We build automation cells to order, about twelve a year, each for a single customer. These customers are steel fabricators who arc-weld frames and long parts in small batches. They need a fenced welding cell with an overhead gantry that carries an inverted six-axis welding arm, so that the floor around the work stays free for loading. They also want to repair the arm from trade parts, without depending on one robot builder.

The work is clamped on two tables, 3,000 by 1,500 mm and 870 mm high, with 28 mm holes on a 100 mm grid. Work and fixture stand up to 700 mm above them. The cell runs two shifts in a dusty hall with welding spatter, on a plain concrete floor. It takes 400 V three-phase and standard 15 kg wire spools. Guarding follows EN ISO 10218-2, door interlocks EN ISO 14119, and welding screens EN ISO 25980.

We are a fabrication and machining shop. Our largest mill covers 2.6 m in one setting, and two fitters erect each cell on site.

| Target | Value |
|---|---|
| Works cost, complete | at most €160,000 |
| Payload at the wrist | 10 kg |
| Reach, first axis to wrist centre | at least 1,250 mm |
| Working travel along the gantry | at least 3,600 mm |
| Travel speed | 1 m/s |
| Sag as the moving load passes | at most 1 mm |
| Welding current | 250 A at 60 % duty |
| Floor area | at most 10 by 6 m |
| Height | at most 4.4 m |
| Fence height | at least 1,500 mm |
| Heaviest single lift | 1,500 kg |
| Longest piece on the truck | 6.4 m |

---

**What hangs from the beam**

I start with the moving mass. I estimate 140 kg for the arm, 12 kg for torch and payload, and 267 kg for the carriage with drive, power source and wire: about 420 kg, or 4.1 kN.

A floor track is the obvious alternative. It would fill the 720 mm aisle between the tables, which is where people load. So the arm hangs over that aisle. Its mounting face is at 2,655 mm, which puts the shoulder axis J2 at 2,205 mm, 635 mm above the tallest work.

The links are 150 mm from J1 to J2, 600 mm of upper arm, and a forearm of 640 mm offset by 200 mm. Stretched, that is 150 + 600 + √(640² + 200²) = 1,420 mm. With the torch body upright and the wire on the table top, the wrist still gets about 1,100 mm from J1.

**A beam that doesn't twist**

The arm pulls sideways as well as down, so twist matters as much as sag. An I-beam of similar plate has several hundred times less torsional stiffness than a closed box. A bought square tube is closed too, but I couldn't weld diaphragms inside it. I therefore weld a box from 12 mm S355 plate, 380 wide and 400 high, with a diaphragm every 560 mm and a 60 mm deep rib behind each rail.

Its second moment is about 4.5 × 10⁸ mm⁴. Simply supported over the full 7,680 mm between column centres, it sags 4,120 × 7,680³ / (48 × 210,000 × 4.5 × 10⁸) = 0.4 mm. A torque of 2 kN m at mid-length twists it 0.07 mrad, which is 0.13 mm at a torch 2 m below.

A one-piece beam across the columns would be too long for the truck. The beam is 5,680 mm over its end flanges, and a tapered head on each column reaches in to meet it. Six M20 screws and two dowels hold each joint. A packer, picked between 2 and 8 mm, takes up the erection gap.

The columns are 400 mm square tube with 10 mm walls. As free cantilevers, the pair sways about 0.1 mm at the drive's rated 1,900 N.

**Rails on the side**

Rails on top of the beam would need a frame reaching round it. Rails below would collect spatter and hang on their screws. I put two size 30 profile rails on the upright far face, 290 mm apart. The carriage plate then stands almost exactly over J1, so with the arm drawn in, its weight has little leverage on the blocks. J2's peak of 1,200 N m gives 1,200 / 0.29 = 4.1 kN, shared by two blocks rated at 38.7 kN each.

The seats must be milled after welding and stress relief. Each rail's seat is 5,280 mm long, and halves of 2,640 mm would just miss our mill's 2.6 m. So its pads come in three lengths of 1,760 mm, and the rack's in two of 2,375 mm. Each is a 35 mm bar milled to 31 mm, and the 4 mm left standing is the shoulder that aligns rail or rack.

The rack's teeth face down so that dust falls out. A 9.5 N m servo motor, a 10:1 gearbox and a 90 mm pinion give 9.5 × 10 / 0.045 = 2,100 N, or 1,900 N after losses. That accelerates 420 kg at 4.5 m/s², leaving the motor's own inertia aside. At 1 m/s the motor turns at 2,120 rpm, inside its 3,000.

Past the start of each limit flag I leave 160 mm: 50 for reaction and 105 for braking. Then a rubber buffer, 100 mm across and 150 mm long, meets a round striker. From 420 kg at full speed it has 210 J to absorb, a mean of 2.1 kN over 100 mm.

**An arm built from trade parts**

A complete bought arm would tie the customer to its builder. I use catalogue reducers, bearings, seals and frameless motor kits in our own castings.

J2 sets the size. Stretched level it holds, by estimated masses, (21 × 0.3 + 30 × 0.6 + 8 × 0.9 + 3 × 1.24 + 12 × 1.4) × 9.81 = 510 N m. Its 5 N m motor, through 133:1 at 85 %, gives 567 N m. The cycloidal reducer allows 554 N m only at a mean of 10 rpm, so I rate J2 at 550 N m and limit its duty. J3 needs about 150 N m and is rated at 250.

A motor on the joint's axis would block the way for cables. Mine stands beside it and drives the hollow reducer through a spur pair. J4, J5 and J6 use hollow strain wave units. Both wrist motors sit in the forearm, with belts to the wrist.

At twelve a year and this cost, dies and moulds don't pay. The turret, upper arm, elbow and forearm are sand-cast in A356 and milled only at their seats; milling them from solid would waste most of the block. The arm base is cast iron. The arm's covers are sintered PA12, and most flat steel parts are laser-cut.

**Current, wire and gas through turning joints**

250 A at 60 % duty is 250 × √0.6 = 194 A r.m.s. One thick cable would resist twisting in the joints, so six 10 mm² cores carry 32 A each. The feeder rides on the elbow. The torch turns on a fixed power stem, so J6 twists no cable.

The power source could stand on the floor, but then the feed lead would run the length of the column and energy chain. From the carriage shelf, that lead is 0.8 m to the socket where the arm's cores begin. The price is 60 kg more to move, and a 9.5 m return cable through the chain.

**Erecting and servicing**

Two fitters anchor the columns, bolt on the heads, and lift in the beam. Rails, rack and blocks follow, then carriage and drive. The far-side gussets are only 110 mm long, so that a block can still slide onto the rail's end. The arm goes up from its base outward, the drives of J1 to J3 each as one bench-built unit. Their motors come out through hatches, J1's through the carriage deck. Tables, fence and doors come last.

**Check against the brief**

- Cost: not costed yet; this must be done before release. Sand castings, printed covers, laser-cut plate and butted rails serve it.
- Payload 10 kg: met only as the total with the torch (J2's sum allows 12 kg), and while its centre lies within about 0.2 m of J5, some 90 mm beyond the tool face, and within 0.14 m of J6's axis. J5's 22 N m and J6's 14 N m set that.
- Reach: met, 1,420 mm.
- Travel: met, 4,000 mm between the flags.
- Speed: met, 1 m/s at 2,120 of 3,000 rpm.
- Sag: to be tested. The beam gives 0.4 mm; heads and bolted joints must be measured.
- Current: conductors sized for 194 A r.m.s.; heating of the bundle in the arm to be tested.
- Floor area: met, about 9.0 by 5.2 m, without the controller's cabinet.
- Height: met, 3,919 mm at the power source.
- Fence: met, 2,100 mm, and 2,025 mm at the doors.
- Heaviest lift: met, about 1,250 kg for the beam by plate volumes.
- Longest piece: met, 5,680 mm.
- Loading: not shown. Each door opens only 850 mm, and the doors' inner posts leave only 400 and 145 mm beside the first table, too little for people on their way to the aisle. These posts must move. I must also ask the buyer whether a crane lifts long frames over the fence; if not, the doors must open wider.
- Two shifts, dust and spatter: the arm's covers and joints are sealed; the lives of reducers, guides and belts must be worked out.
- Concrete floor: eight M24 bonded anchors hold each column; their hold in the buyer's slab must be calculated.
- Supply and wire: met for the 400 V welder and 15 kg spool; the 200 V amplifiers' supply isn't in the model yet.
- Trade parts: met for reducers, bearings, seals, brakes and motor kits; castings, gear cases, spur gears, motor housings and shafts, and encoder boards come from our own drawings.
- Guarding standards: each door has a tongue interlock and a lever switch on two channels; the assessment is still to be done. The screens are bought to EN ISO 25980 and cover the full height of each mesh panel, since stray light can burn eyes and skin outside the fence. On the tallest work the arc burns at 1,570 mm. A person 1.95 m tall has eyes at about 1,870 mm in shoes, and would look straight into it over a fence of the 1,500 mm asked for. The doors' top edge is 155 mm above those eyes. Steel strips close the slots, up to 85 mm wide, at three corners of the fence and between the legs of the stop button's stand. The price is more sheet and heavier doors, about 110 kg for the front one. What light still gets out over and under the fence, through the 2 mm left beside each screen, the 8 mm above and below each panel and the 6 mm where each door shuts is to be tested. The 51 and 56 mm slots between the doors' tails and the fence posts still need strips.

Some weak spots stay open. J2 has only 8 % in hand, on estimated masses, and a duty limit. I must weigh its load and work out its cycle; if either is too much, it needs a larger reducer and motor. At table height the wire's tip gets only about 1.3 m from J1, so the outer 0.8 m of one table and 0.3 m of the other serve only for clamping. Before release I must ask the buyer whether welding low work on the rest is enough, since a longer arm would overload J2. At the end of working travel the right-hand door is about 1,080 mm from J1 and the fence 1,180 mm, so there the controller's two-channel safe zones must hold the arm back. They must also keep it off the inner post of that door's guide frame, which stands only about 860 mm from J1 and, at 2,100 mm, is higher than the level forearm. Neither these zones nor the second encoder channel they need on the arm is in the model yet. The harness's life in twist is still to be tested.

design.py (build123d, millimetres) builds the pieces and their assembly, and ends with product, the parts list, where each made piece names the folder of its shop programs. Its other words: bodies: what moves as one, the first standing still; joins: how the copies of a body hold; joints: a tree, each at 0 in the pose drawn; stops: copies that meet at the end of a range; couples: gears, screws, belts and cables; followers: pushed along until they touch; cables: drawn only; order: each copy with the way it comes from, and how far; show: about six seconds of the product at work; stands: false if it is held, hung or bolted down; mounted: what a wall, door or bench holds; yearly: how many are made in a year; spec: the ratings, loads, sizes and flows of such a product; drives: what moves each axis; tools: tool points with their payload; harnesses: wires and cables with their ends, holds and runs, cut to length. Part 1 of 6:

FILE: design.py
"""Overhead gantry welding cell: a welded portal, a rack-driven carriage, an inverted six-axis arm, its fence and tables."""

import math
from bisect import bisect
from collections import defaultdict, namedtuple
from contextlib import contextmanager
from dataclasses import dataclass, replace
from functools import cache
from itertools import accumulate, pairwise

from build123d import *


# ---------------------------------------------------------------- sizes: portal
BEAM_L, BEAM_W, BEAM_H, BEAM_Z = 5630, 380, 400, 2750
BEAM_TOP = BEAM_Z + BEAM_H
SKIN, FLANGE_T, RIB_T, OUTER_RIB_T = 12, 25, 8, 10
WEB_Y, WEB_H = 170, BEAM_H - 2 * SKIN  # the webs' outer faces
OUTER_RIBS = [k * 1155 for k in range(-2, 3)]
SHORT_RIB_X, SHORT_RIB_L, CROSS_RIB_Z = -1880, 200, 2855  # under the first tray bracket
DIAPHRAGMS = [k * 560 for k in range(-4, 5)]
HEAD_W, HEAD_L, HEAD_H, HEAD_TIP = 640, 1190, 430, 26
PACKER_T = 5  # at each end of the beam; one of 2 to 8 is picked at erection to fill the gap
HEAD_X = BEAM_L / 2 + 2 * FLANGE_T + PACKER_T  # where the head's sole begins
HEAD_SLOPE = math.degrees(math.atan2(HEAD_H - HEAD_TIP, HEAD_L))
HOOD_T, HOOD_W = 2, 636
HOOD_SCREWS = [(40, 335), (40, 115), (40, 36), (545, 36), (1045, 36)]  # along the sole, above it
CAP_Z, CAP_X = 2690, 2940
SOLE_TOP = CAP_Z + 2 * FLANGE_T
CAP_BOLTS = [(x, y) for x in (3000, 3500, 4000) for y in (-265, 265)] + [(3000, 0)]
END_BOLTS = [(y, z) for y in (-275, 275) for z in (35, 190, 345)]  # above the beam's underside
END_DOWELS = [(-275, 260), (275, 260)]  # reamed through both flanges once the beam is levelled; each flange lists its own
GUSSET_L, GUSSET_ZS = 350, (72, 302)
FAR_GUSSET_L = 110  # leaves the guide blocks their way onto the rails
COLUMN, COLUMN_WALL, COLUMN_X = 400, 10, 3840
FOOT_L, FOOT_W, FOOT_T = 1120, 700, 30
STAY_L, STAY_H, STAY_Y = 340, 1260, 178  # foot gussets and knee plates stand on the tube's flat
KNEE_L, KNEE_H = 680, 390
RISER_X, RISER_Y, RISER_CLAMPS = 3780, 250, (1150, 1800, 2450)  # the cables' way up the left column
PANEL_Z, PANEL_T = 600, 6
CABLE_EXIT_X, CABLE_EXIT_Z, CABLE_WAY_Z, WEB_SLOT, RISER_HOLE = -2560, 2995, 2945, (160, 76, 37), 80

# ---------------------------------------------------------------- sizes: travel axis
PAD_W, PAD_T, PAD_BAR = 60, 31, 35  # milled on the welded beam; what is left of the bar is the shoulder that lines up rail or rack
SEAT_DEEP = 1  # of the seats that are milled in the welded carriage
PAD_Y = WEB_Y + PAD_T
RAIL_L, RAIL_W, RAIL_H, RAIL_PITCH, RAIL_ZS = 5240, 28, 26, 80, (2805, 3095)  # size 30 profile rail; like the rack, it runs on through the buffers' stroke
RAIL_HOLES = [((k + 0.5) * RAIL_PITCH, 0) for k in range(-33, 33)]
BLOCK_H, BLOCK_W, BLOCK_XS, NIPPLE_OUT = 42, 90, (-270, 270), 82
BLOCK_HOLES = [(x, y) for x in (-26, 26) for y in (-36, 36)]
RACK_MODULE, RACK_TEETH, RACK, RACK_Z, PINION_TEETH = 3, 503, 29, 2985, 30  # RACK_Z: the pitch line
RACK_L = RACK_TEETH * RACK_MODULE * math.pi
RACK_PITCH, RACK_PAD_W, RACK_HOLE_UP = 125, 40, 15
RACK_HOLES = [((k + 0.5) * RACK_PITCH, 0) for k in range(-19, 19)]
RAIL_PADS, RACK_PADS = 3, 2  # butt-welded lengths, each of one setting of the beam on the milling table
RAIL_PAD_L, RACK_PAD_L = len(RAIL_HOLES) * RAIL_PITCH / RAIL_PADS, len(RACK_HOLES) * RACK_PITCH / RACK_PADS
PINION_Z = RACK_Z - RACK_MODULE * PINION_TEETH / 2
GEARBOX_RATIO, GEARBOX_L, GEARBOX_PILOT, SERVO_L = 10, 115, 110, 215
GEARBOX_HOLES = [(x, y) for x in (-60, 60) for y in (-60, 60)]
SERVO_HOLES = [(x, y) for x in (-46, 46) for y in (-46, 46)]
STROKE, OVERRUN = 4000, 160  # between the limit flags; past each, 50 of reaction and 105 of braking from 1 m/s
FLAG_L = OVERRUN + 100  # the sensor stays over it while the buffer gives
STOP_Z, BUFFER_L = 2910, 150
BUFFER = (100, BUFFER_L, 16, 24)  # diameter, length, thread, stud
BUFFER_STRIKER_D = 110  # takes the buffer's whole face

# ---------------------------------------------------------------- sizes: carriage, x from its middle
CAR_X, CAR_L, CAR_T = -70, 680, 25
CAR_Y = PAD_Y + BLOCK_H - SEAT_DEEP
CAR_BACK = CAR_Y + CAR_T
CAR_END = CAR_L / 2 + SKIN  # the buffer strikers' faces
STOP_X = STROKE / 2 + OVERRUN + CAR_END
TRAVEL = [-STOP_X + CAR_END - CAR_X, STOP_X - CAR_END - CAR_X]
ARM_Y, ARM_Z = 250, 2655  # the arm's mounting face
DECK_Z = ARM_Z + CAR_T - SEAT_DEEP
SHELF_Z, SHELF_T = 3175, 12
SHELF_TOP = SHELF_Z + SHELF_T
CHEEK_XS, DRIVE_X = (-180, 192), 90
CATCH_HOLES, CATCH_XS, CATCH_Z = [(-15, 0), (15, 0)], (-270, 270), 3036
ENTRY, ARM_SOCKET, SENSOR = (-100, 325), (-100, 385), (-315, 100)
SHELF_SOCKETS = {"arc": ((-122, 485), "return"), "feeder": ((-122, 545), "M23"), "gas": ((-122, 605), "gas")}  # where the arm's welding lines begin
SPOOL_Y, SPOOL_Z, BATTERY = 440, 2990, (125, 2770)
SPOOL_BOLTS, CONDUIT_D, CONDUIT_Y, CONDUIT_ZS = (3, 70, 8), 10, 590, (3125, 3030)
BATTERY_HOLES = [(-52, 0), (52, 0)]
WELDER_X, WELDER_W, WELDER_D, WELDER_H, MODULE_H = 80, 280, 630, 500, 232
WELDER_HOLES = [(x, y) for x in (-152, 152) for y in (215, 570)]
WELDER_SOCKETS = [(101, z) for z in (410, 345, 280)]  # on the power source's front; the control cable takes the top one
TRAY_X0, TRAY_X1, TRAY_Y, TRAY_Z, TRAY_W, TRAY_H, TRAY_T = -2240, 2130, -275, 3040, 150, 35, 3
TRAY_BRACKETS, BRACKET_T = (-1920, -1020, -410, 230, 1970), 5
BRACKET_HOLES = [(-28, -48), (28, -48)]  # from the tray's underside
CHAIN_W, CHAIN_H, CHAIN_R, CHAIN_PITCH = 130, 38, 140, 55
CHAIN_FIXED, CHAIN_BEND, CHAIN_MOVING, CHAIN_LUG = -167, 945, -245, 34  # each end has a link to spare for the buffers' stroke
TROUGH_FLOOR = 2
CHAIN_Z = TRAY_Z + TRAY_T + TROUGH_FLOOR + 0.2 + CHAIN_H / 2
CHAIN_HOLES = [(-CHAIN_LUG / 2, y) for y in (-59, 59)]
ANCHOR_L, ANCHOR_PIN, ANCHOR_STUDS = 60, 14, [(-20, y) for y in (-45, 45)]  # the chain's fixed end
TROUGH_L, TROUGH_WALL = 4280, 5  # leaves the chain 2 at each side
TROUGH_X, TROUGH_HOLES = TRAY_X1 - 10 - TROUGH_L / 2, [(x, 0) for x in (-2040, -680, 680, 2040)]
TOW_TOP, TOW_T, TOW_Y = CHAIN_Z + 2 * CHAIN_R - CHAIN_H / 2, 8, -140
COMB_XS = (TRAY_X0 + 25, CHAIN_MOVING - CHAIN_LUG - 20)  # strain reliefs
COMB_HOLES, SHELF_COMB = [(0, -58), (0, 58)], Pos(-255, 230) * Rot(0, 0, -90)
LANES = {"work": (45, 16), "mains": (27.5, 15), "arm": (6, 22), "gas": (-12, 8), "servo": (-25.5, 13), "control": (-39, 9), "limit": (-49, 6)}  # place across the chain, diameter

# ---------------------------------------------------------------- sizes: arm
J2_DOWN, J2_OUT, UPPER_L, ELBOW_DROP, FORE_L, FLANGE_OUT = 450, 150, 600, 200, 640, 100
TURRET_DROP = 200  # from the turret's top to J2
J1_POSE, J2_POSE, J5_POSE = 8, 82, 12


@dataclass(frozen=True)
class Reducer:
    """A hollow reducer with its own output bearing. z = 0 is its flange's seat, and the output looks up."""
    name: str
    sold_as: str
    ratio: float
    grams: tuple  # housing with bearings, output, input
    od: float
    flange: float
    bolts: tuple  # count, circle, thread
    body: float
    depth: float
    out_z: float
    out_d: float
    out_bolts: tuple
    in_z: float
    in_d: float
    in_bolts: tuple
    bore: float
    seal: tuple = ()  # of the cable tube, in the output: bore, outside, width

    top = property(lambda r: r.out_z - PILOT - 3)  # of the housing


# Reducers
BIG_RV = Reducer("Large cycloidal", "cycloidal reducer, hollow, size 50C, 32.54 to 1, 490 N m at a mean 15 rpm, 554 at 10 rpm", 32.54, (6200, 7980, 420), 222, 22, (8, 207, 8), 190, 16, 48, 160, (6, 130, 12), 20, 84, (4, 73, 5), 57, (55, 68, 8))
SMALL_RV = Reducer("Small cycloidal", "cycloidal reducer, hollow, size 27C, 36.57 to 1, 265 N m", 36.57, (3600, 4560, 340), 181, 18, (8, 169, 6), 156, 16, 42, 124, (6, 98, 10), 20, 70, (4, 59, 5), 43, (40, 52, 7))
J4_WAVE = Reducer("J4 strain wave", "strain wave reducer, hollow unit 32, 50 to 1, 76 N m, eight-bolt flanges", -50, (3060, 900, 400), 147, 11, (8, 132, 5), 115, 32.5, 25, 97, (8, 72, 5), 39.5, 54, (4, 46, 4), 36)
J5_WAVE = Reducer("J5 strain wave", "strain wave reducer, hollow unit 17, 80 to 1, 22 N m, eight-bolt flanges", -80, (680, 200, 120), 84, 7, (8, 74, 3), 64, 28.5, 20, 54, (8, 40, 3), 35.5, 32, (3, 25.5, 3), 19)
J6_WAVE = replace(J5_WAVE, name="J6 strain wave", sold_as="strain wave reducer, hollow unit 17, 50 to 1, 16 N m, eight-bolt flanges", ratio=-50)
GREASE_BATH, INPUT_BEARING = (BIG_RV, SMALL_RV, J4_WAVE, J6_WAVE), (-12, -5)
PILOT, PLAY, PRESS = 3, 0.04, 0.08  # depth of a link's seat on an output; clearance of pilots; interference of cable tubes and rear shields
DOWEL_D, DOWEL_L, DOWEL_IN, DIAMOND_LAND = 8, 24, 11.5, 1.6  # the arm's dowels and diamond pins, and how deep they sit


@dataclass(frozen=True)
class Motor:
    """An AC servo motor. z = 0 is its flange's face, the body lies above it and the shaft points down."""
    name: str
    frame: str  # motors of one frame share shield, brake and cap
    torque: float
    amps: float
    grams: tuple  # stator, rotor
    od: float
    stator: float
    stack: float
    winding: float
    air: float  # the stator's bore
    hub: float  # the rotor's bore
    square: float
    flange: float
    bolts: tuple  # pitch, thread
    bearing: str
    lip: float  # in front of the bearing
    shield: tuple  # spigot in the housing, collar, spigot in the cap
    brake: tuple  # diameter, length, torque
    brake_bolts: tuple
    end_d: float  # both ends of the shaft
    tip: float
    room: float  # behind the board
    lead: tuple  # radius and diameter of the leads' hole

    stack_z = property(lambda m: m.lip + BEARINGS[m.bearing][2] + 1 + m.winding)
    shield_z = property(lambda m: m.stack_z + m.stack + m.winding + 2)
    brake_z = property(lambda m: m.shield_z + sum(m.shield))
    cap_z = property(lambda m: m.brake_z - m.shield[2])
    board_z = property(lambda m: m.brake_z + m.brake[1] + SPACER)
    cap_l = property(lambda m: m.shield[2] + m.brake[1] + SPACER + m.room)
    cap_bore = property(lambda m: m.od - 4)


# Motors' insides
BEARINGS = {"6002": (15, 32, 9), "698": (8, 19, 6), "688": (8, 16, 5)}
MAIN = Motor("Main", "Large", 5, 8, (1080, 395), 93, 85, 48, 6, 63, 51, 94, 10, (75, 6), "6002", 6, (6, 2, 8), (72, 24, 5), (3, 63, 4), 12, 31, 33, (39, 6))
ELBOW = replace(MAIN, name="Elbow", torque=2.4, amps=4, grams=(560, 200), stack=23)
WRIST = Motor("Wrist", "Small", 0.42, 1.4, (110, 45), 56, 50, 14, 4, 35, 26, 62, 6, (50, 4), "698", 2, (4, 1, 7), (39, 16, 0.6), (2, 32, 2.5), 7, 35, 26, (22, 4.5))
MOTOR_PILOT, NOSE, MOTOR_SEAL, SHOULDER = 55, 4.5, (15, 26, 7), 5
GLAND_D, GLAND_DEEP, GLAND_CORD = 59.5, 1.2, 1.5  # the O-ring under a motor's flange
SEAT_FIT, PRELOAD = 0.006, 1  # k5 on a shaft's bearing seats; room for a wave washer
FRICTION_PLATE, EARTH_ANGLE, EARTH_TAG = 1.5, 105, (0, 3.2, 7)
KEY_W, KEY_L, KEY_DEEP = 4, 20, 2.5  # DIN 6885 A
BOARD_D, BOARD_T, BOARD_HOLES, SPACER = 40, 1.6, [(-16, 0), (16, 0)], 7
MAGNET_D, MAGNET_L, MAGNET_GAP, SHAFT_GAP, SPIGOT = 8, 3, 2.4, 11, (4, 5)  # the gaps are under the board; brass keeps the magnet clear of the steel shaft
LEAD_ANGLE, SOCKET_BACK, SOCKET_SEAT, SOCKET_WALL, SOCKET_L = 135, 16, 48, 5, 12


@dataclass(frozen=True)
class Stage:
    """The spur stage and gear case behind a cycloidal reducer."""
    name: str
    reducer: Reducer
    motor: Motor
    teeth: int
    od: float
    circle: float  # of the screws into the casting
    stud: float  # radius of the cable clamp's stud

    offset = property(lambda s: SPUR_MODULE * (s.teeth + SPUR_PINION) / 2)
    ratio = property(lambda s: s.reducer.ratio * s.teeth / SPUR_PINION)
    screws = property(lambda s: ring(8, s.circle)[1:])
    dowels = property(lambda s: ring(2, s.circle, 67.5))


SPUR_MODULE, SPUR_PINION, SPUR_FACE = 1.5, 20, 14
CASE_T, CASE_ROOM, STUD_ANGLE, FILL_ANGLE = 48, 33, 120, 191
BIG = Stage("Large", BIG_RV, MAIN, 82, 264, 244, 78)
SMALL = Stage("Small", SMALL_RV, ELBOW, 72, 240, 216, 72)
BEVEL_MODULE, BEVEL_WHEEL, BEVEL_PINION, BEVEL_FACE, BEVEL_WEB = 2, 36, 24, 8, 4

BASE_H = J2_DOWN - TURRET_DROP - BIG_RV.out_z - CASE_T
BASE_D, BASE_L, BASE_W, BASE_FLANGE = 300, 330, 330, 18
BASE_BOLTS = [(x, y) for x in (-130, 130) for y in (-130, 130)]
STOP_PIN, STOP_BLOCK, STOP_SLOT, STOP_SCREWS = (0, -143), (20, 90, 30), 4, [(0, -10), (0, 12)]  # J1's hard stop, met 1 degree past either end of its range
WALL, STOCK, SEAT_WALL = 8, 3, 20  # castings: wall, machining stock, wall under a gear case
TURRET_SEAT, TURRET_END, TURRET_TOP = -25, -318, 22
TURRET_DISC_D, TURRET_DISC_X = 312, 20
# y, then the corners (x, z, radius) of each section
TURRET_ROWS = [(-25, (-99, -8, 24), (-40, -337, 135), (287, -337, 112), (287, -46, 112)),
               (-120, (-74, -16, 30), (-12, -329, 105), (278, -328, 92), (278, -52, 90)),
               (-220, (6, -54, 32), (26, -314, 58), (262, -314, 55), (262, -70, 52)),
               (TURRET_END - STOCK, (62, -108, 28), (62, -296, 28), (240, -296, 28), (240, -108, 28))]
TURRET_HATCH = (151, -202, 172, 182, 26)  # x, z, width, height, corner
ELBOW_END = -150
ELBOW_ROWS = [(0, (-124, 147, 50), (-124, -124, 115), (124, -124, 115), (124, 147, 50)),
              (-70, (-108, 144, 44), (-108, -92, 62), (112, -92, 62), (112, 144, 44)),
              (ELBOW_END - STOCK, (-88, 140, 26), (-88, -50, 26), (98, -50, 26), (98, 140, 26))]
ELBOW_HATCH = (5, 45, 172, 182, 26)
NECK_ROWS = [(0, (-138, -30, 60), (-138, -262, 62), (46, -262, 20), (46, -30, 20)), (-64, (-132, -34, 56), (-132, -256, 58), (42, -256, 18), (42, -34, 18))]
NECK_BACK_ROWS = [(0, (-138, -128, 30), (-138, -262, 62), (46, -262, 20), (46, -128, 20)), (42, (-134, -134, 28), (-134, -258, 58), (42, -258, 18), (42, -134, 18))]
NECK_HATCH_X, NECK_HATCH_Y = -88, 48
J4_SEAT, J4_FLOOR, J4_WALL, J4_MOTOR_Y = 70, -30, 12, -66
FEEDER_SEAT, FEEDER_PAD, FEEDER_HOLES, FEEDER_NOSE, FEEDER_L = -142, (80, 68, 9), [(x, y) for x in (-31, 31) for y in (-24, 24)], (34, 17), 120
FEEDER_BOX, FEEDER_PORTS = 98, {"arc": (33, 99), "gas": (36, 68), "control": (4, 88)}  # the face of its terminal box, and the lines' places on it
HAND_HOLE, HAND_COVER = 52, 78
UPPER_ROWS = [(-108, 74, 150, -108, 108, 4, 0), (10, 74, 150, -108, 108, 4, 0), (130, 77, 151, -84, 78, 4, 0), (300, 84, 156, -66, 50, 4, 0),
              (470, 91, 162, -72, 60, 4, 0), (590, 93, 164, -84, 84, 4, 0), (684, 93, 164, -84, 84, 4, 0)]
Hub = namedtuple("Hub", "x reducer seat lid d opening")
HUBS = [Hub(0, BIG_RV, TURRET_SEAT + CASE_T + BIG_RV.out_z, 154, 192, 156), Hub(UPPER_L, SMALL_RV, CASE_T + SMALL_RV.out_z, 168, 152, 120)]
HUB_FLOOR, UPPER_HAND = 16, (260, 95, 159)  # x, y of the clamp's seat, y of the cover
ROOT_X, ROOT_D, ROOT_T, ROOT_PILOT, ROOT_BOLTS = 111, 138, 12, 84, (8, 123, 6)
FORE_END, FORE_WALL, FORE_HAND, MOUTH_D = 522, 6, (250, -36, 52), 62
FORE_ROWS = [(118, -53, 53, -53, 53, 2, 0), (160, -49, 49, -49, 49, 2.1, 0), (200, -48, 48, -48, 48, 2.3, 0), (335, -48, 48, -48, 48, 2.5, 0),
             (400, -48, 80, -48, 48, 3.4, 0), (FORE_END, -48, 80, -48, 48, 3.4, 0)]
J5_SEAT, SIDE_Y, SIDE_X0, SIDE_R = 68, 90, 362, 51  # the one-sided wrist arm
SIDE_SCREWS = [(x, z) for x in (448, 530, 620) for z in (-43, 43)]
BELT_PITCH, BELT_W, PULLEY_W = 3, 9, 13  # HTD 3M
Belt = namedtuple("Belt", "length driver driven centres y")
J5_BELT, J6_BELT = Belt(441, 40, 40, 160.5, 110), Belt(543, 24, 36, 226.4, 124)
WRIST_R, WRIST_LID, WRIST_SPLIT, WRIST_REAR, WRIST_ROOM = 48, 12, 39, 22, 77
WRIST_SCREW_ANGLES = (70, 125, 180, 235, 290)
J6_SEAT = FLANGE_OUT - J6_WAVE.out_z
ADAPTER_T, ADAPTER_D, TOOL_PILOT, TOOL_BOLTS = 10, 66, 50, (4, 57, 4)
PIN_SEAL, TOOL_DOWEL = (17, 23, 3), (TOOL_BOLTS[1] / 2, 0)  # the seal runs on the J6 tube, whose bore stays dry
STEM_D, STEM_COLLAR, STEM_TAIL, STEM_IN, HOLDER_Z, HOLDER_T, HOLDER_EAR = 13, 16, 7.5, 26, 9.5, 12, 5  # the torch's fixed power stem
TORCH_BODY, TORCH_NECK, TORCH_BEND, TORCH_TIP = 165, 280, 42, 140

# ---------------------------------------------------------------- sizes: fence, stand and tables
TUBE, TUBE_WALL, SHOE_T = 50, 3, 8
FENCE_H, BAY, RAIL_LOW = 2100, 940, 105  # above a tall person's eyes, as the doors are
FRONT_Y, FRONT_X, RIGHT_X, RIGHT_Y = -2075, 170, 3180, 60  # the fixed fence, and its posts beside the doors
FRONT_BAYS = 5  # the left fence stands beyond the torch's reach
LEFT_X, BACK_Y, CORNER_GAP = FRONT_X - FRONT_BAYS * BAY, RIGHT_Y + 3 * BAY, 125
PORTAL_W, OVERHANG = 310, 640
DOOR_Z, DOOR_H, DOOR_OPEN = 40, 1985, 850
FRONT_STILES, RIGHT_STILES = (0, 1500, 3000), (0, 720, 2220)
MESH_PITCH, MESH_WIRE, MESH_FRAME, MESH_GAP, SCREEN_H, SCREEN_T = 50, 3, 22, 8, 1869, 3  # the screens cover the panels' full height
STAND_X, STAND_Y, STAND_H, STAND_STEP, STAND_RUNG, STAND_WALL = 3075, -1965, 2030, 135, 994, 4
STAND_STRIP_L, CORNER_STRIP_W = STAND_RUNG - TUBE / 2 - SHOE_T, 120  # they keep the arc's light in; the same length fits under either rung
STOP_BOX_Z, SWITCH_Z, DUCT_Z, DUCT_H, KEEPER_T = 1405, 1050, 70, 1350, 5
KEEPER_Z, KEEPER_OUT, KEEPER_HOLES = 1555, 65, [(0, -40), (0, 40)]
SWITCH_W, LEVER_UP, LEVER_T, LEVER_LEAN = 58, 45, 14, 12
INTERLOCK_W, INTERLOCK_OUT, INTERLOCK_HEAD, TONGUE_UP, TONGUE_GAP = 30, 23, 22, 36, 11
INTERLOCK_HOLES, TONGUE_HOLES = [(0, -36), (0, 8)], [(-8, 10), (8, 10)]
TABLE_L, TABLE_W, TABLE_H, SKIRT, TABLE_HOLE, TABLE_GRID = 3000, 1500, 870, 200, 28, 100
TABLES = [(1200, -590), (900, 1630)]
TABLE_T, TERMINAL_YS, TERMINAL_DOWN = 20, ((400, 500), (-500,)), 155  # work terminals in the left skirts
TABLE_LEGS = [(x, y) for x in (-1400, 0, 1400) for y in (-650, 650)]
FIXTURE_X, FIXTURE_Y, FIXTURE_L, FIXTURE_W, FIXTURE_H = 1195, -975, 1450, BAY, 660

# ---------------------------------------------------------------- features
X, Y, Z = Vector(1, 0, 0), Vector(0, 1, 0), Vector(0, 0, 1)
ON, UNDER = (Align.CENTER, Align.CENTER, Align.MIN), (Align.CENTER, Align.CENTER, Align.MAX)
FLIP = Rot(180, 0, 0)
PITCH = {2.5: 0.45, 3: 0.5, 4: 0.7, 5: 0.8, 6: 1, 8: 1.25, 10: 1.5, 12: 1.75, 16: 2, 20: 2.5}
CLEAR = {2.5: 2.9, 3: 3.4, 4: 4.5, 5: 5.5, 6: 6.6, 8: 9, 10: 11, 12: 13.5, 16: 17.5, 20: 22}
CAP_HEAD = {2.5: 4.5, 3: 5.5, 4: 7, 5: 8.5, 6: 10, 8: 13, 10: 16, 12: 18, 16: 24, 20: 30}
SLOT_L = 10  # for M4 screws that stand far apart
EDGE_BREAK = 0.3
Cut = namedtuple("Cut", "kind place d depth more")
CUTS = []  # the machined features of the piece being built


def facing(origin, z, x=None):
    """A frame at origin whose z looks that way."""
    return Plane(origin, x_dir=x or (Y if abs(Vector(z).X) > 0.99 else X), z_dir=z).location


def level(z):
    return Pos(0, 0, z)


def polar(r, angle):
    return r * math.cos(math.radians(angle)), r * math.sin(math.radians(angle))


def ring(count, circle, start=0.0):
    return [polar(circle / 2, start + k * 360 / count) for k in range(count)]


def between(bolts):
    """A bolt circle that straddles the x axis."""
    return ring(*bolts[:2], 180 / bolts[0])


def corners(w, h):
    return [(x * w / 2, y * h / 2) for x, y in ((1, 1), (-1, 1), (-1, -1), (1, -1))]


def radial(r, angle, z):
    """A frame on a cylinder's side, looking outward."""
    return Rot(0, 0, angle) * facing((r, 0, z), X)


def rod(d, z0, z1, at=Location()):
    return Solid.make_cylinder(d / 2, z1 - z0, Plane(at * level(z0)))


def brick(x0, x1, y0, y1, z0, z1):
    return Solid.make_box(x1 - x0, y1 - y0, z1 - z0, Plane((x0, y0, z0)))


def outline(points):
    """A face within corners (x, y), or (x, y, radius) where they are rounded."""
    spots, edges, ends = [Vector(*p[:2]) for p in points], [], []
    for k, p in enumerate(points):
        here = spots[k]
        a, b = (spots[k - 1] - here).normalized(), (spots[(k + 1) % len(spots)] - here).normalized()
        half, r = math.radians(a.get_angle(b)) / 2, p[2] if len(p) > 2 else 0
        ends.append((here + a * (r / math.tan(half)), here + b * (r / math.tan(half))))
        edges.append([Edge.make_three_point_arc(ends[k][0], here + (a + b).normalized() * (r / math.sin(half) - r), ends[k][1])] if r else [])
    return Face(Wire([e for k, arc in enumerate(edges) for e in (*arc, Edge.make_line(ends[k][1], ends[(k + 1) % len(ends)][0]))]))


def prism(points, z0, z1, at=Location()):
    return at * Solid.extrude(level(z0) * outline(points), Z * (z1 - z0))


def oblong(w, h, r=0.0, x=0.0, y=0.0):
    return [(x + u, y + v, r) for u, v in corners(w, h)]


def chamfered(profile):
    """Corners (diameter, z) or (diameter, z, chamfer) of a turned piece, as points (radius, z)."""
    spots, points = [Vector(p[0] / 2, p[1]) for p in profile], []
    for k, p in enumerate(profile):
        sides = (spots[k - 1], spots[(k + 1) % len(spots)])
        points += [spots[k] + (s - spots[k]).normalized() * p[2] for s in sides] if len(p) > 2 else [spots[k]]
    return [(round(p.X, 4), round(p.Y, 4)) for p in points]


def turned(profile):
    return Solid.revolve(Face(Wire.make_polygon([(r, 0, z) for r, z in chamfered(profile)])), 360, Axis.Z)


def remove(*solids):
    add(list(solids), mode=Mode.SUBTRACT)


def holes(kind, face, spots, d, depth, more=None, below=()):
    """Like holes in a face; below is the profile of what follows under each."""
    places = [face * Pos(*spot) for spot in spots]
    CUTS.extend(Cut(kind, place, d, depth, more) for place in places)
    cutter = turned([(0, 0), (d, 0), (d, -depth), *below, (0, below[-1][1] if below else -depth)])
    remove(*[place * cutter for place in places])


def drill(face, spots, d, depth):
    """Through holes."""
    holes("drill", face, spots, d, depth)


def slot_outline(w, length, x, y):
    return oblong(length, w, 0.4 * w, x, y)


def slot(face, spots, w, length, depth):
    """Through slots along the face's x."""
    CUTS.extend(Cut("slot", face * Pos(*spot), w, depth, length) for spot in spots)
    remove(*[prism(slot_outline(w, length, *spot), -depth, 0, face) for spot in spots])


def ream(face, spots, d, depth, through=False):
    holes("ream", face, spots, d, depth, through)


def tap(face, spots, m, depth, through=False, pitch=None):
    """Threads at their major diameter; a blind one is drilled three pitches deeper."""
    pitch = pitch or PITCH[m]
    holes("tap", face, spots, m, depth, (pitch, through), () if through else [(m - pitch, -depth), (m - pitch, -depth - 3 * pitch)])


def counterbore(face, spots, m, depth, sink):
    holes("sink", face, spots, CAP_HEAD[m] + 1, sink, below=[(CLEAR[m], -sink), (CLEAR[m], -depth)])
    CUTS.extend(Cut("drill", face * Pos(*spot), CLEAR[m], depth, None) for spot in spots)


def spot_face(face, spots, d, height):
    holes("sink", face * level(height), spots, d, height)


def bore(face, d, depth, cored=0.0, lead=0.0):
    """A milled round seat; cored is the opening that is there before, lead its chamfer."""
    CUTS.append(Cut("bore", face, d, depth, (cored, lead)))
    remove(face * turned([(0, 0), *[(d + 2 * lead, 0)] * bool(lead), (d, -lead), (d, -depth), (0, -depth)]))


def skim(face, d, cored=0.0, stock=STOCK + 3):
    """A round face, milled down through the casting's stock."""
    bore(face * level(stock), d, stock, cored)


def back_face(face, inner, outer, width):
    """The underside of a flange, cut with a disc cutter."""
    CUTS.append(Cut("back_face", face, inner, width, outer))
    remove(rod(outer, -width, 0, face) - rod(inner, -width, 0, face))


def pocket(face, points, depth):
    """All within the outline, milled to that depth."""
    CUTS.append(Cut("pocket", face, 0, depth, points))
    remove(prism(points, -depth, 0, face))


def tooth_flank(module, teeth, backlash):
    """Points (radius, half angle) up an involute flank of 20 degrees."""
    pitch = module * teeth / 2
    base, root, tip = pitch * math.cos(math.radians(20)), pitch - 1.25 * module, pitch + module
    unrolled = lambda r: math.tan(a := math.acos(min(base / r, 1))) - a
    start = max(base, root)
    radii = [root] * (root < base) + [start + (tip - start) * f for f in (0, 0.45, 1)]
    return [(r, math.degrees((math.pi * module / 2 - backlash) / (2 * pitch) + unrolled(pitch) - unrolled(r))) for r in radii]


def tooth_edges(left, right):
    """Up one flank, over the tip and down the other; each flank is its points from the root up."""
    flanks = [[Edge.make_line(*side[:2])] * (len(side) > 3) + [Edge.make_three_point_arc(*side[-3:])] for side in (left, right)]
    return [*flanks[0], Edge.make_line(left[-1], right[-1]), *flanks[1][::-1]]


def spur_teeth(module, teeth, face, backlash=0.08):
    """A toothed disc on z = 0, with one tooth centred on +x."""
    CUTS.append(Cut("teeth", level(face), module, face, (teeth, backlash)))
    flank = lambda k, side: [polar(r, k * 360 / teeth + side * a) for r, a in tooth_flank(module, teeth, backlash)]
    edges = [e for k in range(teeth) for e in (*tooth_edges(flank(k, -1), flank(k, 1)), Edge.make_line(flank(k, 1)[0], flank(k + 1, -1)[0]))]
    return Solid.extrude(Face(Wire(edges)), Z * face)


def keyway(d, w, deep, z0, z1):
    """In a hub, toward +x."""
    CUTS.append(Cut("keyway", level(z1), w, z1 - z0, d / 2 + deep))
    remove(brick(0, d / 2 + deep, -w / 2, w / 2, z0, z1))


def folded(t, y0, y1, legs, x0, x1):
    """Sheet on z = 0 from y0 to y1 outside, with a leg at either edge that ends at that z (0: none); inside radius t."""
    lower, upper = [], []
    for y, leg, inward in ((y0, legs[0], t), (y1, legs[1], -t)):
        outer, inner = [(y, leg), (y, 0 if leg > 0 else t, 2 * t)], [(y + inward, leg), (y + inward, t if leg > 0 else 0, t)]
        below, above = (outer, inner) if leg > 0 else (inner, outer) if leg else ([(y, 0)], [(y, t)])
        lower.append(below)
        upper.append(above)
    return prism(lower[0] + lower[1][::-1] + upper[1] + upper[0][::-1], x0, x1, facing((0, 0, 0), X))


def lofted(rows, inset=0.0):
    """A smooth solid along y through sections of four rounded corners; inset gives the room inside."""
    inward = ((1, -1), (1, 1), (-1, 1), (-1, -1))
    return Solid.make_loft([(facing((0, y, 0), -Y) * outline([(x + u * inset, z + v * inset, r - 0.8 * inset) for (x, z, r), (u, v) in zip(section_, inward)])).outer_wire() for y, *section_ in rows])


def section(x, y0, y1, z0, z1, n, mid, slope, side):
    """The outline across X at x: y0 to y1 wide at height mid, z0 to z1 high. n: 2 an ellipse, 3 full, 6 nearly square; (above, below) if they differ. Both halves lean in from mid by slope, the draft."""
    y, half, edges = (y0 + y1) / 2, (y1 - y0) / 2, []
    for high, power in zip((z1 - mid, z0 - mid), n if isinstance(n, tuple) else (n, n)):
        if abs(high) < 1e-6:
            edges.append(Edge.make_line((x, y1, mid), (x, y0, mid)))
            continue
        lean = min(slope * abs(high), 0.6 * half)
        turns = [k * math.pi / 400 for k in range(401)]
        rise = [abs(math.sin(t)) ** (2 / power) if 0 < k < 400 else 0 for k, t in enumerate(turns)]
        fine = [Vector(x, y + (half - lean * r) * math.copysign(abs(math.cos(t)) ** (2 / power), math.cos(t)), mid + high * r) for t, r in zip(turns, rise)]
        run = [0, *accumulate((b - a).length for a, b in zip(fine, fine[1:]))]
        spots = [(bisect(run, s := run[-1] * k / 12) - 1, s) for k in range(1, 12)]
        points = [fine[0], *(fine[i] + (fine[i + 1] - fine[i]) * ((s - run[i]) / (run[i + 1] - run[i])) for i, s in spots), fine[-1]]
        ways = [Vector(0, -lean, way * high).normalized() * (run[-1] / 12) for way in (1, -1)]
        edges.append(Edge.make_spline(points, ways, parameters=list(range(13)), scale=False))
    return Wire([edges[side < 0], Edge.make_line((x, y0, mid), (x, y1, mid))] if side else edges)


def rounded(s, depth, how):
    """Rows that close the end s over depth: a "dome", a barrel about "y" or "z" (which narrows at its tip, for draft), or "flat" with an edge of that radius."""
    x, y0, y1, z0, z1, n, mid = s
    y, out = (y0 + y1) / 2, []
    for f in (0.12, 0.2, 0.3, 0.4, 0.5, 0.6, 0.7, 0.8, 0.87, 0.93, 0.97, 0.99, 1):
        fy, fz = {"dome": (f, f), "y": (1, f), "z": (f, 1 - (1 - f) ** 4 * 1.3), "flat": (1, 1)}[how]
        edge = abs(depth) * (1 - f) * (how == "flat")
        out.append((x + depth * (1 - math.sqrt(1 - f * f)), y + (y0 - y) * fy + edge, y + (y1 - y) * fy - edge, mid + (z0 - mid) * fz + edge, mid + (z1 - mid) * fz - edge, n, mid))
    return out


def even(rows):
    """Rows at even steps, on curves that pass through the given ones and never overshoot them: a loft through uneven sections bulges."""
    flat = [(*r[:5], *(r[5] if isinstance(r[5], tuple) else (r[5], r[5])), r[6]) for r in rows]
    steps = [math.hypot(b[0] - a[0], max(abs(v - u) for u, v in zip(a[1:5], b[1:5]))) for a, b in zip(flat, flat[1:])]
    rates = [[(v - u) / h for u, v in zip(a, b)] for a, b, h in zip(flat, flat[1:], steps)]
    slopes = [rates[0], *([2 * p * q / (p + q) if p * q > 0 else 0 for p, q in zip(a, b)] for a, b in zip(rates, rates[1:])), rates[-1]]
    out, count = [], min(max(round(sum(steps) / 15), 20), 40)
    for i in range(count):
        s, k = i * sum(steps) / (count - 1), 0
        while k < len(steps) - 1 and s > steps[k]:
            s, k = s - steps[k], k + 1
        t, h = s / steps[k], steps[k]
        r = [(1 + 2 * t) * (1 - t) ** 2 * a + t * (1 - t) ** 2 * h * p + t * t * (3 - 2 * t) * b + t * t * (t - 1) * h * q for a, b, p, q in zip(flat[k], flat[k + 1], slopes[k], slopes[k + 1])]
        out.append((*r[:5], (r[5], r[6]), r[7]))
    return out


def laid(rows, wall, start, end, past):
    rows = [(*r[:5], r[5] if len(r) > 5 else 2.5, r[6] if len(r) > 6 else (r[3] + r[4]) / 2) for r in rows]
    if wall:
        slope = lambda k, i: (rows[min(k + 1, len(rows) - 1)][i] - rows[max(k - 1, 0)][i]) / (rows[min(k + 1, len(rows) - 1)][0] - rows[max(k - 1, 0)][0])
        rows = [(r[0], *(r[i] + wall * math.hypot(1, slope(k, i)) * (1 if i % 2 else -1) for i in range(1, 5)), *r[5:]) for k, r in enumerate(rows)]
    for way, how in ((1, start), (-1, end)):
        first, rest = (rows[0], rows[1:]) if way > 0 else (rows[-1], rows[-2::-1])
        first = (first[0] + way * (wall if how else -past * bool(wall)), *first[1:])
        rows = ((rounded(first, way * max(how[0] - wall, 1), how[1]) if how else [first]) + rest)[::way]
    return even(rows)


def body(rows, wall=0.0, start=None, end=None, side=0, past=1.0, draft=1.5, at=Plane.XY):
    """A smooth solid along X through rows (x, y0, y1, z0, z1, n, mid); n and mid may be left off; mid = z0 (a flat bottom) is for solid bodies with square or dome ends only.
    start, end: (depth, "dome", "y", "z" or "flat") closes that end inside the first or last x, round or with an edge radius, and the next row lies further in than depth; None cuts it square and leaves it open.
    With wall: the room inside, which runs past an open end. side: 1 or -1 gives only what lies above or below mid; a room then reaches 1 past it, so that a half shell is the one less the other. at: where X, Y and Z lie."""
    rows = [(*r[:6], r[6] - side * bool(wall)) for r in laid(rows, wall, start, end, past)]
    near = [(rows[max(k - 1, 0)], rows[min(k + 1, len(rows) - 1)]) for k in range(len(rows))]
    steep = [min(math.hypot(1, max(abs(b[1] - a[1]), abs(b[2] - a[2])) / (b[0] - a[0])), 4) for a, b in near]
    return Solid.make_loft([at * section(*r, math.tan(math.radians(draft)) * s, side) for r, s in zip(rows, steep)])


# ---------------------------------------------------------------- columns and heads
def square_tube(length, size=TUBE, wall=TUBE_WALL):
    with BuildPart() as tube:
        with BuildSketch():
            RectangleRounded(size, size, 2 * wall)
            RectangleRounded(size - 2 * wall, size - 2 * wall, wall, mode=Mode.SUBTRACT)
        extrude(amount=length)
    return tube.part


def plate(points, t):
    with BuildPart() as sheet:
        extrude(outline(points), amount=t, dir=Z)
    return sheet.part


def make_base_plate():
    with BuildPart() as foot:
        add(plate(oblong(FOOT_L, FOOT_W, 30), FOOT_T))
        drill(level(FOOT_T), [(x, y) for x in (-490, -165, 165, 490) for y in (-285, 285)], 28, FOOT_T)  # M24 bonded anchors
        drill(level(FOOT_T), [(0, 0)], 120, FOOT_T)  # grout and vent
    return foot.part


def make_column():
    with BuildPart() as column:
        add(square_tube(CAP_Z - FOOT_T, COLUMN, COLUMN_WALL))
        for z in RISER_CLAMPS:
            tap(facing((COLUMN_X - RISER_X, COLUMN / 2, z - FOOT_T), Y), [(0, 0)], 6, COLUMN_WALL, through=True)
    return column.part


def make_foot_gusset():
    return plate([(0, 0), (STAY_L, 0), (STAY_L, 40), (20, STAY_H), (0, STAY_H)], SKIN)


def make_knee_plate():
    return plate([(0, 0), (0, -KNEE_H), (100, -KNEE_H), (KNEE_L, -45), (KNEE_L, 0)], SKIN)


def make_cap_plate(cable_holes=()):
    """x from the column's middle."""
    length = HEAD_X + HEAD_L - CAP_X
    with BuildPart() as cap:
        add(plate(oblong(length, HEAD_W, 5, CAP_X + length / 2 - COLUMN_X), FLANGE_T))
        top = Pos(-COLUMN_X, 0, FLANGE_T)
        drill(top, CAP_BOLTS, CLEAR[20], FLANGE_T)
        if cable_holes:
            drill(top, cable_holes, RISER_HOLE, FLANGE_T)
    return cap.part


def make_riser_cap_plate():
    return make_cap_plate([(RISER_X, -RISER_Y)])


def make_head_sole():
    with BuildPart() as sole:
        add(plate(oblong(HEAD_L, HEAD_W, 0, HEAD_L / 2), FLANGE_T))
        top = Pos(-HEAD_X, 0, FLANGE_T)
        tap(top, CAP_BOLTS, 20, FLANGE_T, through=True)
        remove(prism(oblong(150, 80, 38, RISER_X - 35 - HEAD_X, -RISER_Y), 0, FLANGE_T))
    return sole.part


def make_head_flange():
    """y from the beam's underside."""
    low, high = CAP_Z + FLANGE_T - BEAM_Z, SOLE_TOP + HEAD_H - BEAM_Z
    with BuildPart() as flange:
        add(plate(oblong(HEAD_W, high - low, 3, 0, (high + low) / 2), FLANGE_T))
        tap(level(FLANGE_T), END_BOLTS, 20, FLANGE_T, through=True)
        ream(level(FLANGE_T), END_DOWELS, 16, FLANGE_T, through=True)
        drill(level(FLANGE_T), [(0, CABLE_WAY_Z - BEAM_Z)], 240, FLANGE_T)
    return flange.part


def make_head_rib():
    with BuildPart() as rib:
        add(plate([(0, 0), (HEAD_L - 15, 0), (HEAD_L - 15, HEAD_TIP), (0, HEAD_H - 5)], SKIN))
        tap(level(SKIN), HOOD_SCREWS, 8, SKIN, through=True)
    return rib.part


HOOD = Pos(0, 0, HEAD_H) * Rot(0, HEAD_SLOPE, 0)  # the hood's roof, seen from the sole's top
HOOD_SIDE = [(2, 3), (HEAD_L - 12, 3), (HEAD_L - 2, HEAD_TIP + 6.5), (10, HEAD_H + 8), (2, HEAD_H - 15.5)]


def make_head_hood():
    with BuildPart() as hood:
        add(folded(HOOD_T, -HOOD_W / 2, HOOD_W / 2, (-HEAD_H, -HEAD_H), -20, 1.2 * HEAD_L))
        add(prism(HOOD_SIDE, -HEAD_W, HEAD_W, HOOD.inverse() * facing((0, 0, 0), -Y)), mode=Mode.INTERSECT)
        drill(HOOD.inverse() * facing((0, -HOOD_W / 2, 0), -Y), HOOD_SCREWS, 10, HOOD_W)
    return hood.part


PANEL_SOCKETS = {"work": ((-145, 50), "return"), "mains": ((-80, 50), "M40"), "arm": ((30, 50), "hood"), "servo": ((135, 50), "M23"),
                 "control": ((45, 110), "M12"), "limit": ((95, 110), "M12"), "gas": ((145, 110), "gas")}
SOCKETS = {"M40": 40, "M23": 25, "M12": 16, "gas": 14, "return": 30, "table": 27}  # panel holes
SOCKET_OUT, SOCKET_IN = 22, 24  # from the panel's face to the two mouths
HOOD_HOLES = corners(103, 32)
EARTH_STUD, STUD_COLLAR = (0, 115), 4


def socket_hole(face, kind, t):
    if kind == "hood":  # cut-out and threads of a size 16B bulkhead housing
        remove(prism(oblong(86, 36, 3), -t, 0, face))
        tap(face, HOOD_HOLES, 4, t, through=True)
    else:
        drill(face, [(0, 0)], SOCKETS[kind] + 0.5, t)


def make_socket_panel():
    with BuildPart() as panel:
        add(plate([(-178, 0), (178, 0), (178, 140, 15), (-178, 140, 15)], PANEL_T))
        for spot, kind in PANEL_SOCKETS.values():
            socket_hole(Pos(*spot, PANEL_T), kind, PANEL_T)
        tap(level(PANEL_T), [EARTH_STUD], 6, PANEL_T, through=True)
    return panel.part


# ---------------------------------------------------------------- beam
def make_beam_chord():
    return plate(oblong(BEAM_L, BEAM_W), SKIN)


def make_far_web():
    return plate(oblong(BEAM_L, WEB_H), SKIN)


def make_near_web():
    middle = BEAM_Z + BEAM_H / 2
    with BuildPart() as web:
        add(make_far_web())
        for x in TRAY_BRACKETS:
            tap(Pos(x, TRAY_Z - middle, SKIN), BRACKET_HOLES, 8, SKIN, through=True)
        remove(prism(oblong(*WEB_SLOT, CABLE_EXIT_X, CABLE_EXIT_Z - middle), 0, SKIN))
    return web.part


def make_diaphragm():
    w, h = WEB_Y - SKIN, WEB_H / 2
    slots = [p for z in RAIL_ZS for v in [z - BEAM_Z - BEAM_H / 2] for p in ((w, v - 6), (w - 62, v - 6), (w - 62, v + 6), (w, v + 6))]
    with BuildPart() as rib:
        add(plate([(15 - w, -h), (w - 15, -h), (w, 15 - h), *slots, (w, h - 15), (w - 15, h), (15 - w, h), (-w, h - 15), (-w, 15 - h)], RIB_T))
        drill(level(RIB_T), [(0, 0)], 160, RIB_T)
    return rib.part


def flat_bar(length, w, t):
    with BuildPart() as bar:
        Box(length, w, t, align=ON)
    return bar.part


def make_long_rib():
    """Inside the beam, behind each rail"""
    return flat_bar(RAIL_L, 10, 60)


def make_outer_rib(length=WEB_H):
    return flat_bar(length, OUTER_RIB_T, BEAM_W / 2 - WEB_Y)


def make_short_rib():
    return make_outer_rib(SHORT_RIB_L)


def make_cross_rib():
    return make_outer_rib(OUTER_RIBS[1] - SHORT_RIB_X - OUTER_RIB_T)


def make_beam_flange():
    with BuildPart() as flange:
        add(plate(oblong(HEAD_W, BEAM_H + 30, 3, 0, BEAM_H / 2), FLANGE_T))
        drill(level(FLANGE_T), END_BOLTS, CLEAR[20], FLANGE_T)
        ream(level(FLANGE_T), END_DOWELS, 16, FLANGE_T, through=True)
        drill(level(FLANGE_T), [(0, CABLE_WAY_Z - BEAM_Z)], 240, FLANGE_T)
    return flange.part


def make_flange_packer():
    with BuildPart() as packer:
        add(plate(oblong(HEAD_W, BEAM_H + 30, 3, 0, BEAM_H / 2), PACKER_T))
        drill(level(PACKER_T), END_BOLTS + END_DOWELS, CLEAR[20] + 2, PACKER_T)
        drill(level(PACKER_T), [(0, CABLE_WAY_Z - BEAM_Z)], 240, PACKER_T)
    return packer.part


def make_flange_gusset(length=GUSSET_L):
    out = HEAD_W / 2 - WEB_Y - 5
    return plate([(0, 0), (length, 0), (length, 14), (14, out), (0, out)], SKIN)


def make_far_gusset():
    return make_flange_gusset(FAR_GUSSET_L)


def pad(length, w, shoulder, pitch):
    """A bar whose seat is milled from the shoulder at that y to its further edge."""
    wide = w / 2 + abs(shoulder) + 4
    with BuildPart() as bar:
        add(flat_bar(length, w, PAD_BAR))
        pocket(level(PAD_BAR), oblong(length + 30, wide, 11, 0, shoulder - math.copysign(wide / 2, shoulder)), PAD_BAR - PAD_T)
        tap(level(PAD_T), [((k + 0.5) * pitch - length / 2, 0) for k in range(round(length / pitch))], 8, 19)
    return bar.part


def make_rail_pad():
    return pad(RAIL_PAD_L, PAD_W, -RAIL_W / 2, RAIL_PITCH)


def make_rack_pad():
    return pad(RACK_PAD_L, RACK_PAD_W, RACK - RACK_MODULE - RACK_HOLE_UP, RACK_PITCH)


def make_buffer_bracket():
    with BuildPart() as bracket:
        add(plate([(0, -42), (140, -42, 10), (140, 42, 10), (0, 42)], FLANGE_T))
        tap(level(FLANGE_T), [(CAR_Y - WEB_Y, 0)], BUFFER[2], FLANGE_T, through=True)
    return bracket.part


def make_buffer_gusset():
    return plate([(0, 0), (110, 0), (110, 14), (14, 120), (0, 120)], SKIN)


def make_limit_flag():
    return flat_bar(FLAG_L, 40, 15)


GUARD_L = 4840
SPATTER_GUARD = (4, 0, 72, (0, -22), -GUARD_L / 2, GUARD_L / 2)


def make_spatter_guard():
    with BuildPart() as guard:
        add(folded(*SPATTER_GUARD))
    return guard.part


def rail_section(length, play):
    w, waist, h = RAIL_W / 2 + play, 10.25 + play, RAIL_H
    half = [(w, -play), (w, 0.45 * h), (waist, 0.58 * h), (waist, 0.68 * h), (w, 0.8 * h), (w, h - 1 + play), (w - 1, h + play)]
    return prism(half + [(-y, z) for y, z in half[::-1]], -length / 2, length / 2, facing((0, 0, 0), X))


def make_profile_rail():
    with BuildPart() as rail:
        add(rail_section(RAIL_L, 0))
        counterbore(level(RAIL_H), RAIL_HOLES, 8, RAIL_H, 12)
    return rail.part


def make_guide_block():
    with BuildPart() as block:
        add([brick(-35, 35, -29, 29, 6, BLOCK_H), brick(-35, 35, -BLOCK_W / 2, BLOCK_W / 2, BLOCK_H - 16, BLOCK_H)])
        add(brick(-48.7, 48.7, -28, 28, 6, BLOCK_H - 2))  # end caps with wipers
        add(rod(6, 48, NIPPLE_OUT, facing((0, 0, 34), X)))  # grease nipple, on an extension past the carriage's edge
        remove(rail_section(120, 0.1))
        tap(level(BLOCK_H), BLOCK_HOLES, 10, 16, through=True)
    return block.part


def make_rack():
    """The pitch line is y = 0, and the teeth point to -y."""
    m, p, lean = RACK_MODULE, RACK_MODULE * math.pi, math.tan(math.radians(20))
    tip, root = p / 4 - m * lean, p / 4 + 1.25 * m * lean
    teeth = [(-RACK_L / 2 + (k + 0.5) * p + u, v) for k in range(RACK_TEETH) for u, v in ((-root, 1.25 * m), (-tip, -m), (tip, -m), (root, 1.25 * m))]
    with BuildPart() as rack:
        extrude(Face(Wire.make_polygon([(-RACK_L / 2, RACK - m), (-RACK_L / 2, 1.25 * m), *teeth, (RACK_L / 2, 1.25 * m), (RACK_L / 2, RACK - m)])), amount=RACK, dir=Z)
        counterbore(Pos(0, RACK_HOLE_UP, RACK), RACK_HOLES, 8, RACK, 9)
    return rack.part


def make_buffer(d, length, m, stud):
    return revolved([(0, -stud), (m, -stud), (m, 0), (d, 0), (d, length, 2), (0, length)])

# ---------------------------------------------------------------- tray and chain
TRAY_BRACKET = (BRACKET_T, TRAY_Y - TRAY_W / 2 + WEB_Y + 8, 0, (0, -70), -50, 50)


def make_tray_bracket():
    """y = 0 lies on the web, and the tray on z = BRACKET_T."""
    with BuildPart() as bracket:
        add(folded(*TRAY_BRACKET))
        drill(facing((0, -BRACKET_T, BRACKET_T), -Y), BRACKET_HOLES, CLEAR[8], BRACKET_T)
    return bracket.part


TRAY_JOINT = TRAY_BRACKETS[2]
FEED_TRAY, CHAIN_TRAY = ((TRAY_T, -TRAY_W / 2, TRAY_W / 2, (TRAY_H, TRAY_H), *span) for span in pairwise((TRAY_X0, TRAY_JOINT, TRAY_X1)))


def tray_length(sheet):
    with BuildPart() as tray:
        add(folded(*sheet))
        slot(across(TROUGH_X, -TRAY_W / 2, CHAIN_Z - TRAY_Z, -1), [hole for hole in TROUGH_HOLES if sheet[4] < TROUGH_X + hole[0] < sheet[5]], CLEAR[4], SLOT_L, TRAY_W)
    return tray.part


def make_feed_tray():
    with BuildPart() as tray:
        add(tray_length(FEED_TRAY))
        drill(Pos(COMB_XS[0], 0, TRAY_T), COMB_HOLES, CLEAR[6], TRAY_T)
    return tray.part


def make_chain_tray():
    with BuildPart() as tray:
        add(tray_length(CHAIN_TRAY))
        drill(Pos(CHAIN_FIXED, 0, TRAY_T), ANCHOR_STUDS, CLEAR[6], TRAY_T)
    return tray.part


def chain_frame(s):
    """The frame that lies s along the chain from its fixed end; its y points into the loop."""
    lower, arc = CHAIN_BEND - CHAIN_FIXED, math.pi * CHAIN_R
    angle = math.degrees(min(max(s - lower, 0), arc) / CHAIN_R)
    return Pos(CHAIN_BEND, CHAIN_R) * Rot(0, 0, angle) * Pos(min(s - lower, 0) + max(s - lower - arc, 0), -CHAIN_R)


def make_energy_chain():
    """Drawn on its side: y is up from the lower run's middle, z across."""
    h, w = CHAIN_H / 2, CHAIN_W / 2
    length = 2 * CHAIN_BEND - CHAIN_FIXED - CHAIN_MOVING + math.pi * CHAIN_R
    joints = [k * CHAIN_PITCH for k in range(round(length / CHAIN_PITCH))]
    spot = lambda s, v: tuple((chain_frame(s) * Pos(0, v)).position)[:2]
    outer = [spot(s + u, v) for s in joints[1:] for u, v in ((-4, -h), (0, -8), (4, -h))]  # notched between the links
    band = outline([spot(0, -h), *outer, spot(length, -h), *[spot(s, h) for s in [length, *joints[::-1]]]])
    band = Face(band.outer_wire(), [Wire.make_circle(5, Plane(chain_frame(s))) for s in [ANCHOR_PIN, *joints[1:]]])
    bars = [prism(oblong(22, 3, 0, 0, v), 8 - w, w - 8, chain_frame(s + CHAIN_PITCH / 2)) for s in joints for v in (5 - h, h - 3)]
    end = facing((CHAIN_MOVING, 2 * CHAIN_R - h, 0), Y)
    lug = end * brick(-CHAIN_LUG, 10, -w, w, 0, 4).cut(*[rod(CLEAR[6], 0, 4, Pos(*hole)) for hole in CHAIN_HOLES])
    with BuildPart() as chain:
        add([Solid.extrude(level(z) * band, Z * 8) for z in (-w, w - 8)] + bars + [lug])
    return chain.part


TROUGH_SIDE = facing((0, TRAY_T - TRAY_W / 2, CHAIN_Z - TRAY_Z - TRAY_T), -Y)


def make_chain_trough():
    """It lines the tray, and guides the chain."""
    w = TRAY_W / 2 - TRAY_T
    with BuildPart() as trough:
        add(prism([(-w, 31), (-w, 0, 4), (w, 0, 4), (w, 31), (w - TROUGH_WALL, 31), (w - TROUGH_WALL, TROUGH_FLOOR), (TROUGH_WALL - w, TROUGH_FLOOR), (TROUGH_WALL - w, 31)], -TROUGH_L / 2, TROUGH_L / 2, facing((0, 0, 0), X)))
        tap(TROUGH_SIDE, TROUGH_HOLES, 4, TROUGH_WALL, through=True)
        drill(Pos(CHAIN_FIXED - TROUGH_X, 0, TROUGH_FLOOR), ANCHOR_STUDS, CLEAR[6], TROUGH_FLOOR)
    return trough.part


def make_chain_anchor():
    """The chain's fixed end bracket: its pins hold the first link, and its split block clamps the cables."""
    w, pin_z = CHAIN_W / 2, CHAIN_Z - TRAY_Z - TRAY_T - TROUGH_FLOOR
    with BuildPart() as anchor:
        add(brick(-ANCHOR_L, -1, -w - 1.9, w + 1.9, 0, 7))
        for side in (-1, 1):
            add([prism(oblong(60, 30, 0, -4), 0.1, 1.9, across(0, side * w, 15, side)), rod(9.8, -8, 1, across(ANCHOR_PIN, side * w, pin_z, side))])
        add([rod(6, -14, 0, Pos(*spot)) for spot in ANCHOR_STUDS])
        add(brick(-ANCHOR_L, 20 - ANCHOR_L, -w, w, 0, CHAIN_H))
        remove(*[rod(d, -ANCHOR_L, 20 - ANCHOR_L, facing((0, y, pin_z), X)) for y, d in LANES.values()])
    return anchor.part


def make_strain_relief():
    with BuildPart() as comb:
        add(plate(oblong(20, 132, 3), CHAIN_H))
        for y, d in LANES.values():
            remove(rod(d, -11, 11, facing((0, y, CHAIN_H / 2), X)))
        drill(level(CHAIN_H), COMB_HOLES, CLEAR[6], CHAIN_H)
    return comb.part


# ---------------------------------------------------------------- carriage
def make_carriage_plate():
    """y is the height above the deck; z = 0 is its back."""
    with BuildPart() as back:
        add(plate(oblong(CAR_L, SHELF_Z - DECK_Z, 0, 0, (SHELF_Z - DECK_Z) / 2), CAR_T))
        front = Pos(0, -DECK_Z, CAR_T)
        for x in BLOCK_XS:  # the upper blocks stand against the top edges of their seats
            for z, over in zip(RAIL_ZS, (2, 0)):
                pocket(front, oblong(150, BLOCK_W + 4, 11, x + math.copysign(20, x), z - 2 + over), SEAT_DEEP)
        drill(front, [(x + u, z + v) for x in BLOCK_XS for z in RAIL_ZS for u, v in BLOCK_HOLES], CLEAR[10], CAR_T)
        drill(front, [(x + u, CATCH_Z) for x in CATCH_XS for u, _ in CATCH_HOLES], CLEAR[10], CAR_T)
        drill(front, [(DRIVE_X, PINION_Z)], GEARBOX_PILOT + 2, CAR_T)  # the play sets the mesh
        tap(front * Pos(DRIVE_X, PINION_Z), GEARBOX_HOLES, 8, CAR_T, through=True)
        tap(front * Pos(*BATTERY), BATTERY_HOLES, 6, CAR_T, through=True)
    return back.part


ENTRY_HOLES = [(0, -42), (0, 42)]
DECK_HATCH, LID_T, LID_HOLES = (28, BIG.offset), 3, [(-58, 64), (58, 64)]  # the J1 motor comes out through it
DECK_CLAMPS = [(x, y) for x in (-182, 182) for y in (-95, 188)]  # holes that hold the carriage on the mill


def make_carriage_deck():
    """The arm hangs under it; the origin is J1."""
    with BuildPart() as deck:
        add(plate([(224, 201, 12), (-196, 201, 12), (-196, -109, 12), (-136, -169, 12), (224, -169, 12)], CAR_T))
        remove(prism(oblong(160, 104, 12, *DECK_HATCH), 0, CAR_T))
        pocket(FLIP, oblong(BASE_L + 4, BASE_W + 4, 30), SEAT_DEEP)
        tap(Pos(*DECK_HATCH, CAR_T), LID_HOLES, 6, CAR_T, through=True)
        drill(level(CAR_T), DECK_CLAMPS, CLEAR[6], CAR_T)
        tap(level(CAR_T), BASE_BOLTS, 16, CAR_T, through=True)
        ream(level(CAR_T), BASE_DOWELS, DOWEL_D, CAR_T, through=True)
        entry = Pos(ENTRY[0], ENTRY[1] - ARM_Y, CAR_T)
        drill(entry, [(0, 0)], 56, CAR_T)
        tap(entry, ENTRY_HOLES, 6, CAR_T, through=True)
    return deck.part


def make_deck_lid():
    with BuildPart() as lid:
        add(plate(oblong(176, 128, 10, 0, 10), LID_T))
        drill(level(LID_T), LID_HOLES, CLEAR[6], LID_T)
    return lid.part


def cheek():
    """x from the carriage plate's back, y above the deck."""
    h = SHELF_Z - DECK_Z
    return plate([(0, 0), (168, 0), (168, 170), (340, 330), (340, h), (0, h)], SKIN)


def make_feeder_cheek():
    with BuildPart() as side:
        add(cheek())
        tap(level(SKIN), [(CONDUIT_Y - CAR_BACK, CONDUIT_ZS[1] - DECK_Z)], 6, SKIN, through=True)
    return side.part


def make_spool_cheek():
    with BuildPart() as side:
        add(cheek())
        drill(Pos(SPOOL_Y - CAR_BACK, SPOOL_Z - DECK_Z, SKIN), ring(*SPOOL_BOLTS[:2]), CLEAR[8], SKIN)
        tap(level(SKIN), [(CONDUIT_Y - CAR_BACK, CONDUIT_ZS[0] - DECK_Z)], 6, SKIN, through=True)
    return side.part


def make_deck_gusset():
    return plate([(0, 0), (0, 34), (-30, 34), (-90, 10), (-90, 0)], SKIN)


def make_buffer_striker():
    """On each end of the carriage plate"""
    with BuildPart() as striker:
        Cylinder(BUFFER_STRIKER_D / 2, SKIN, align=ON)
    return striker.part
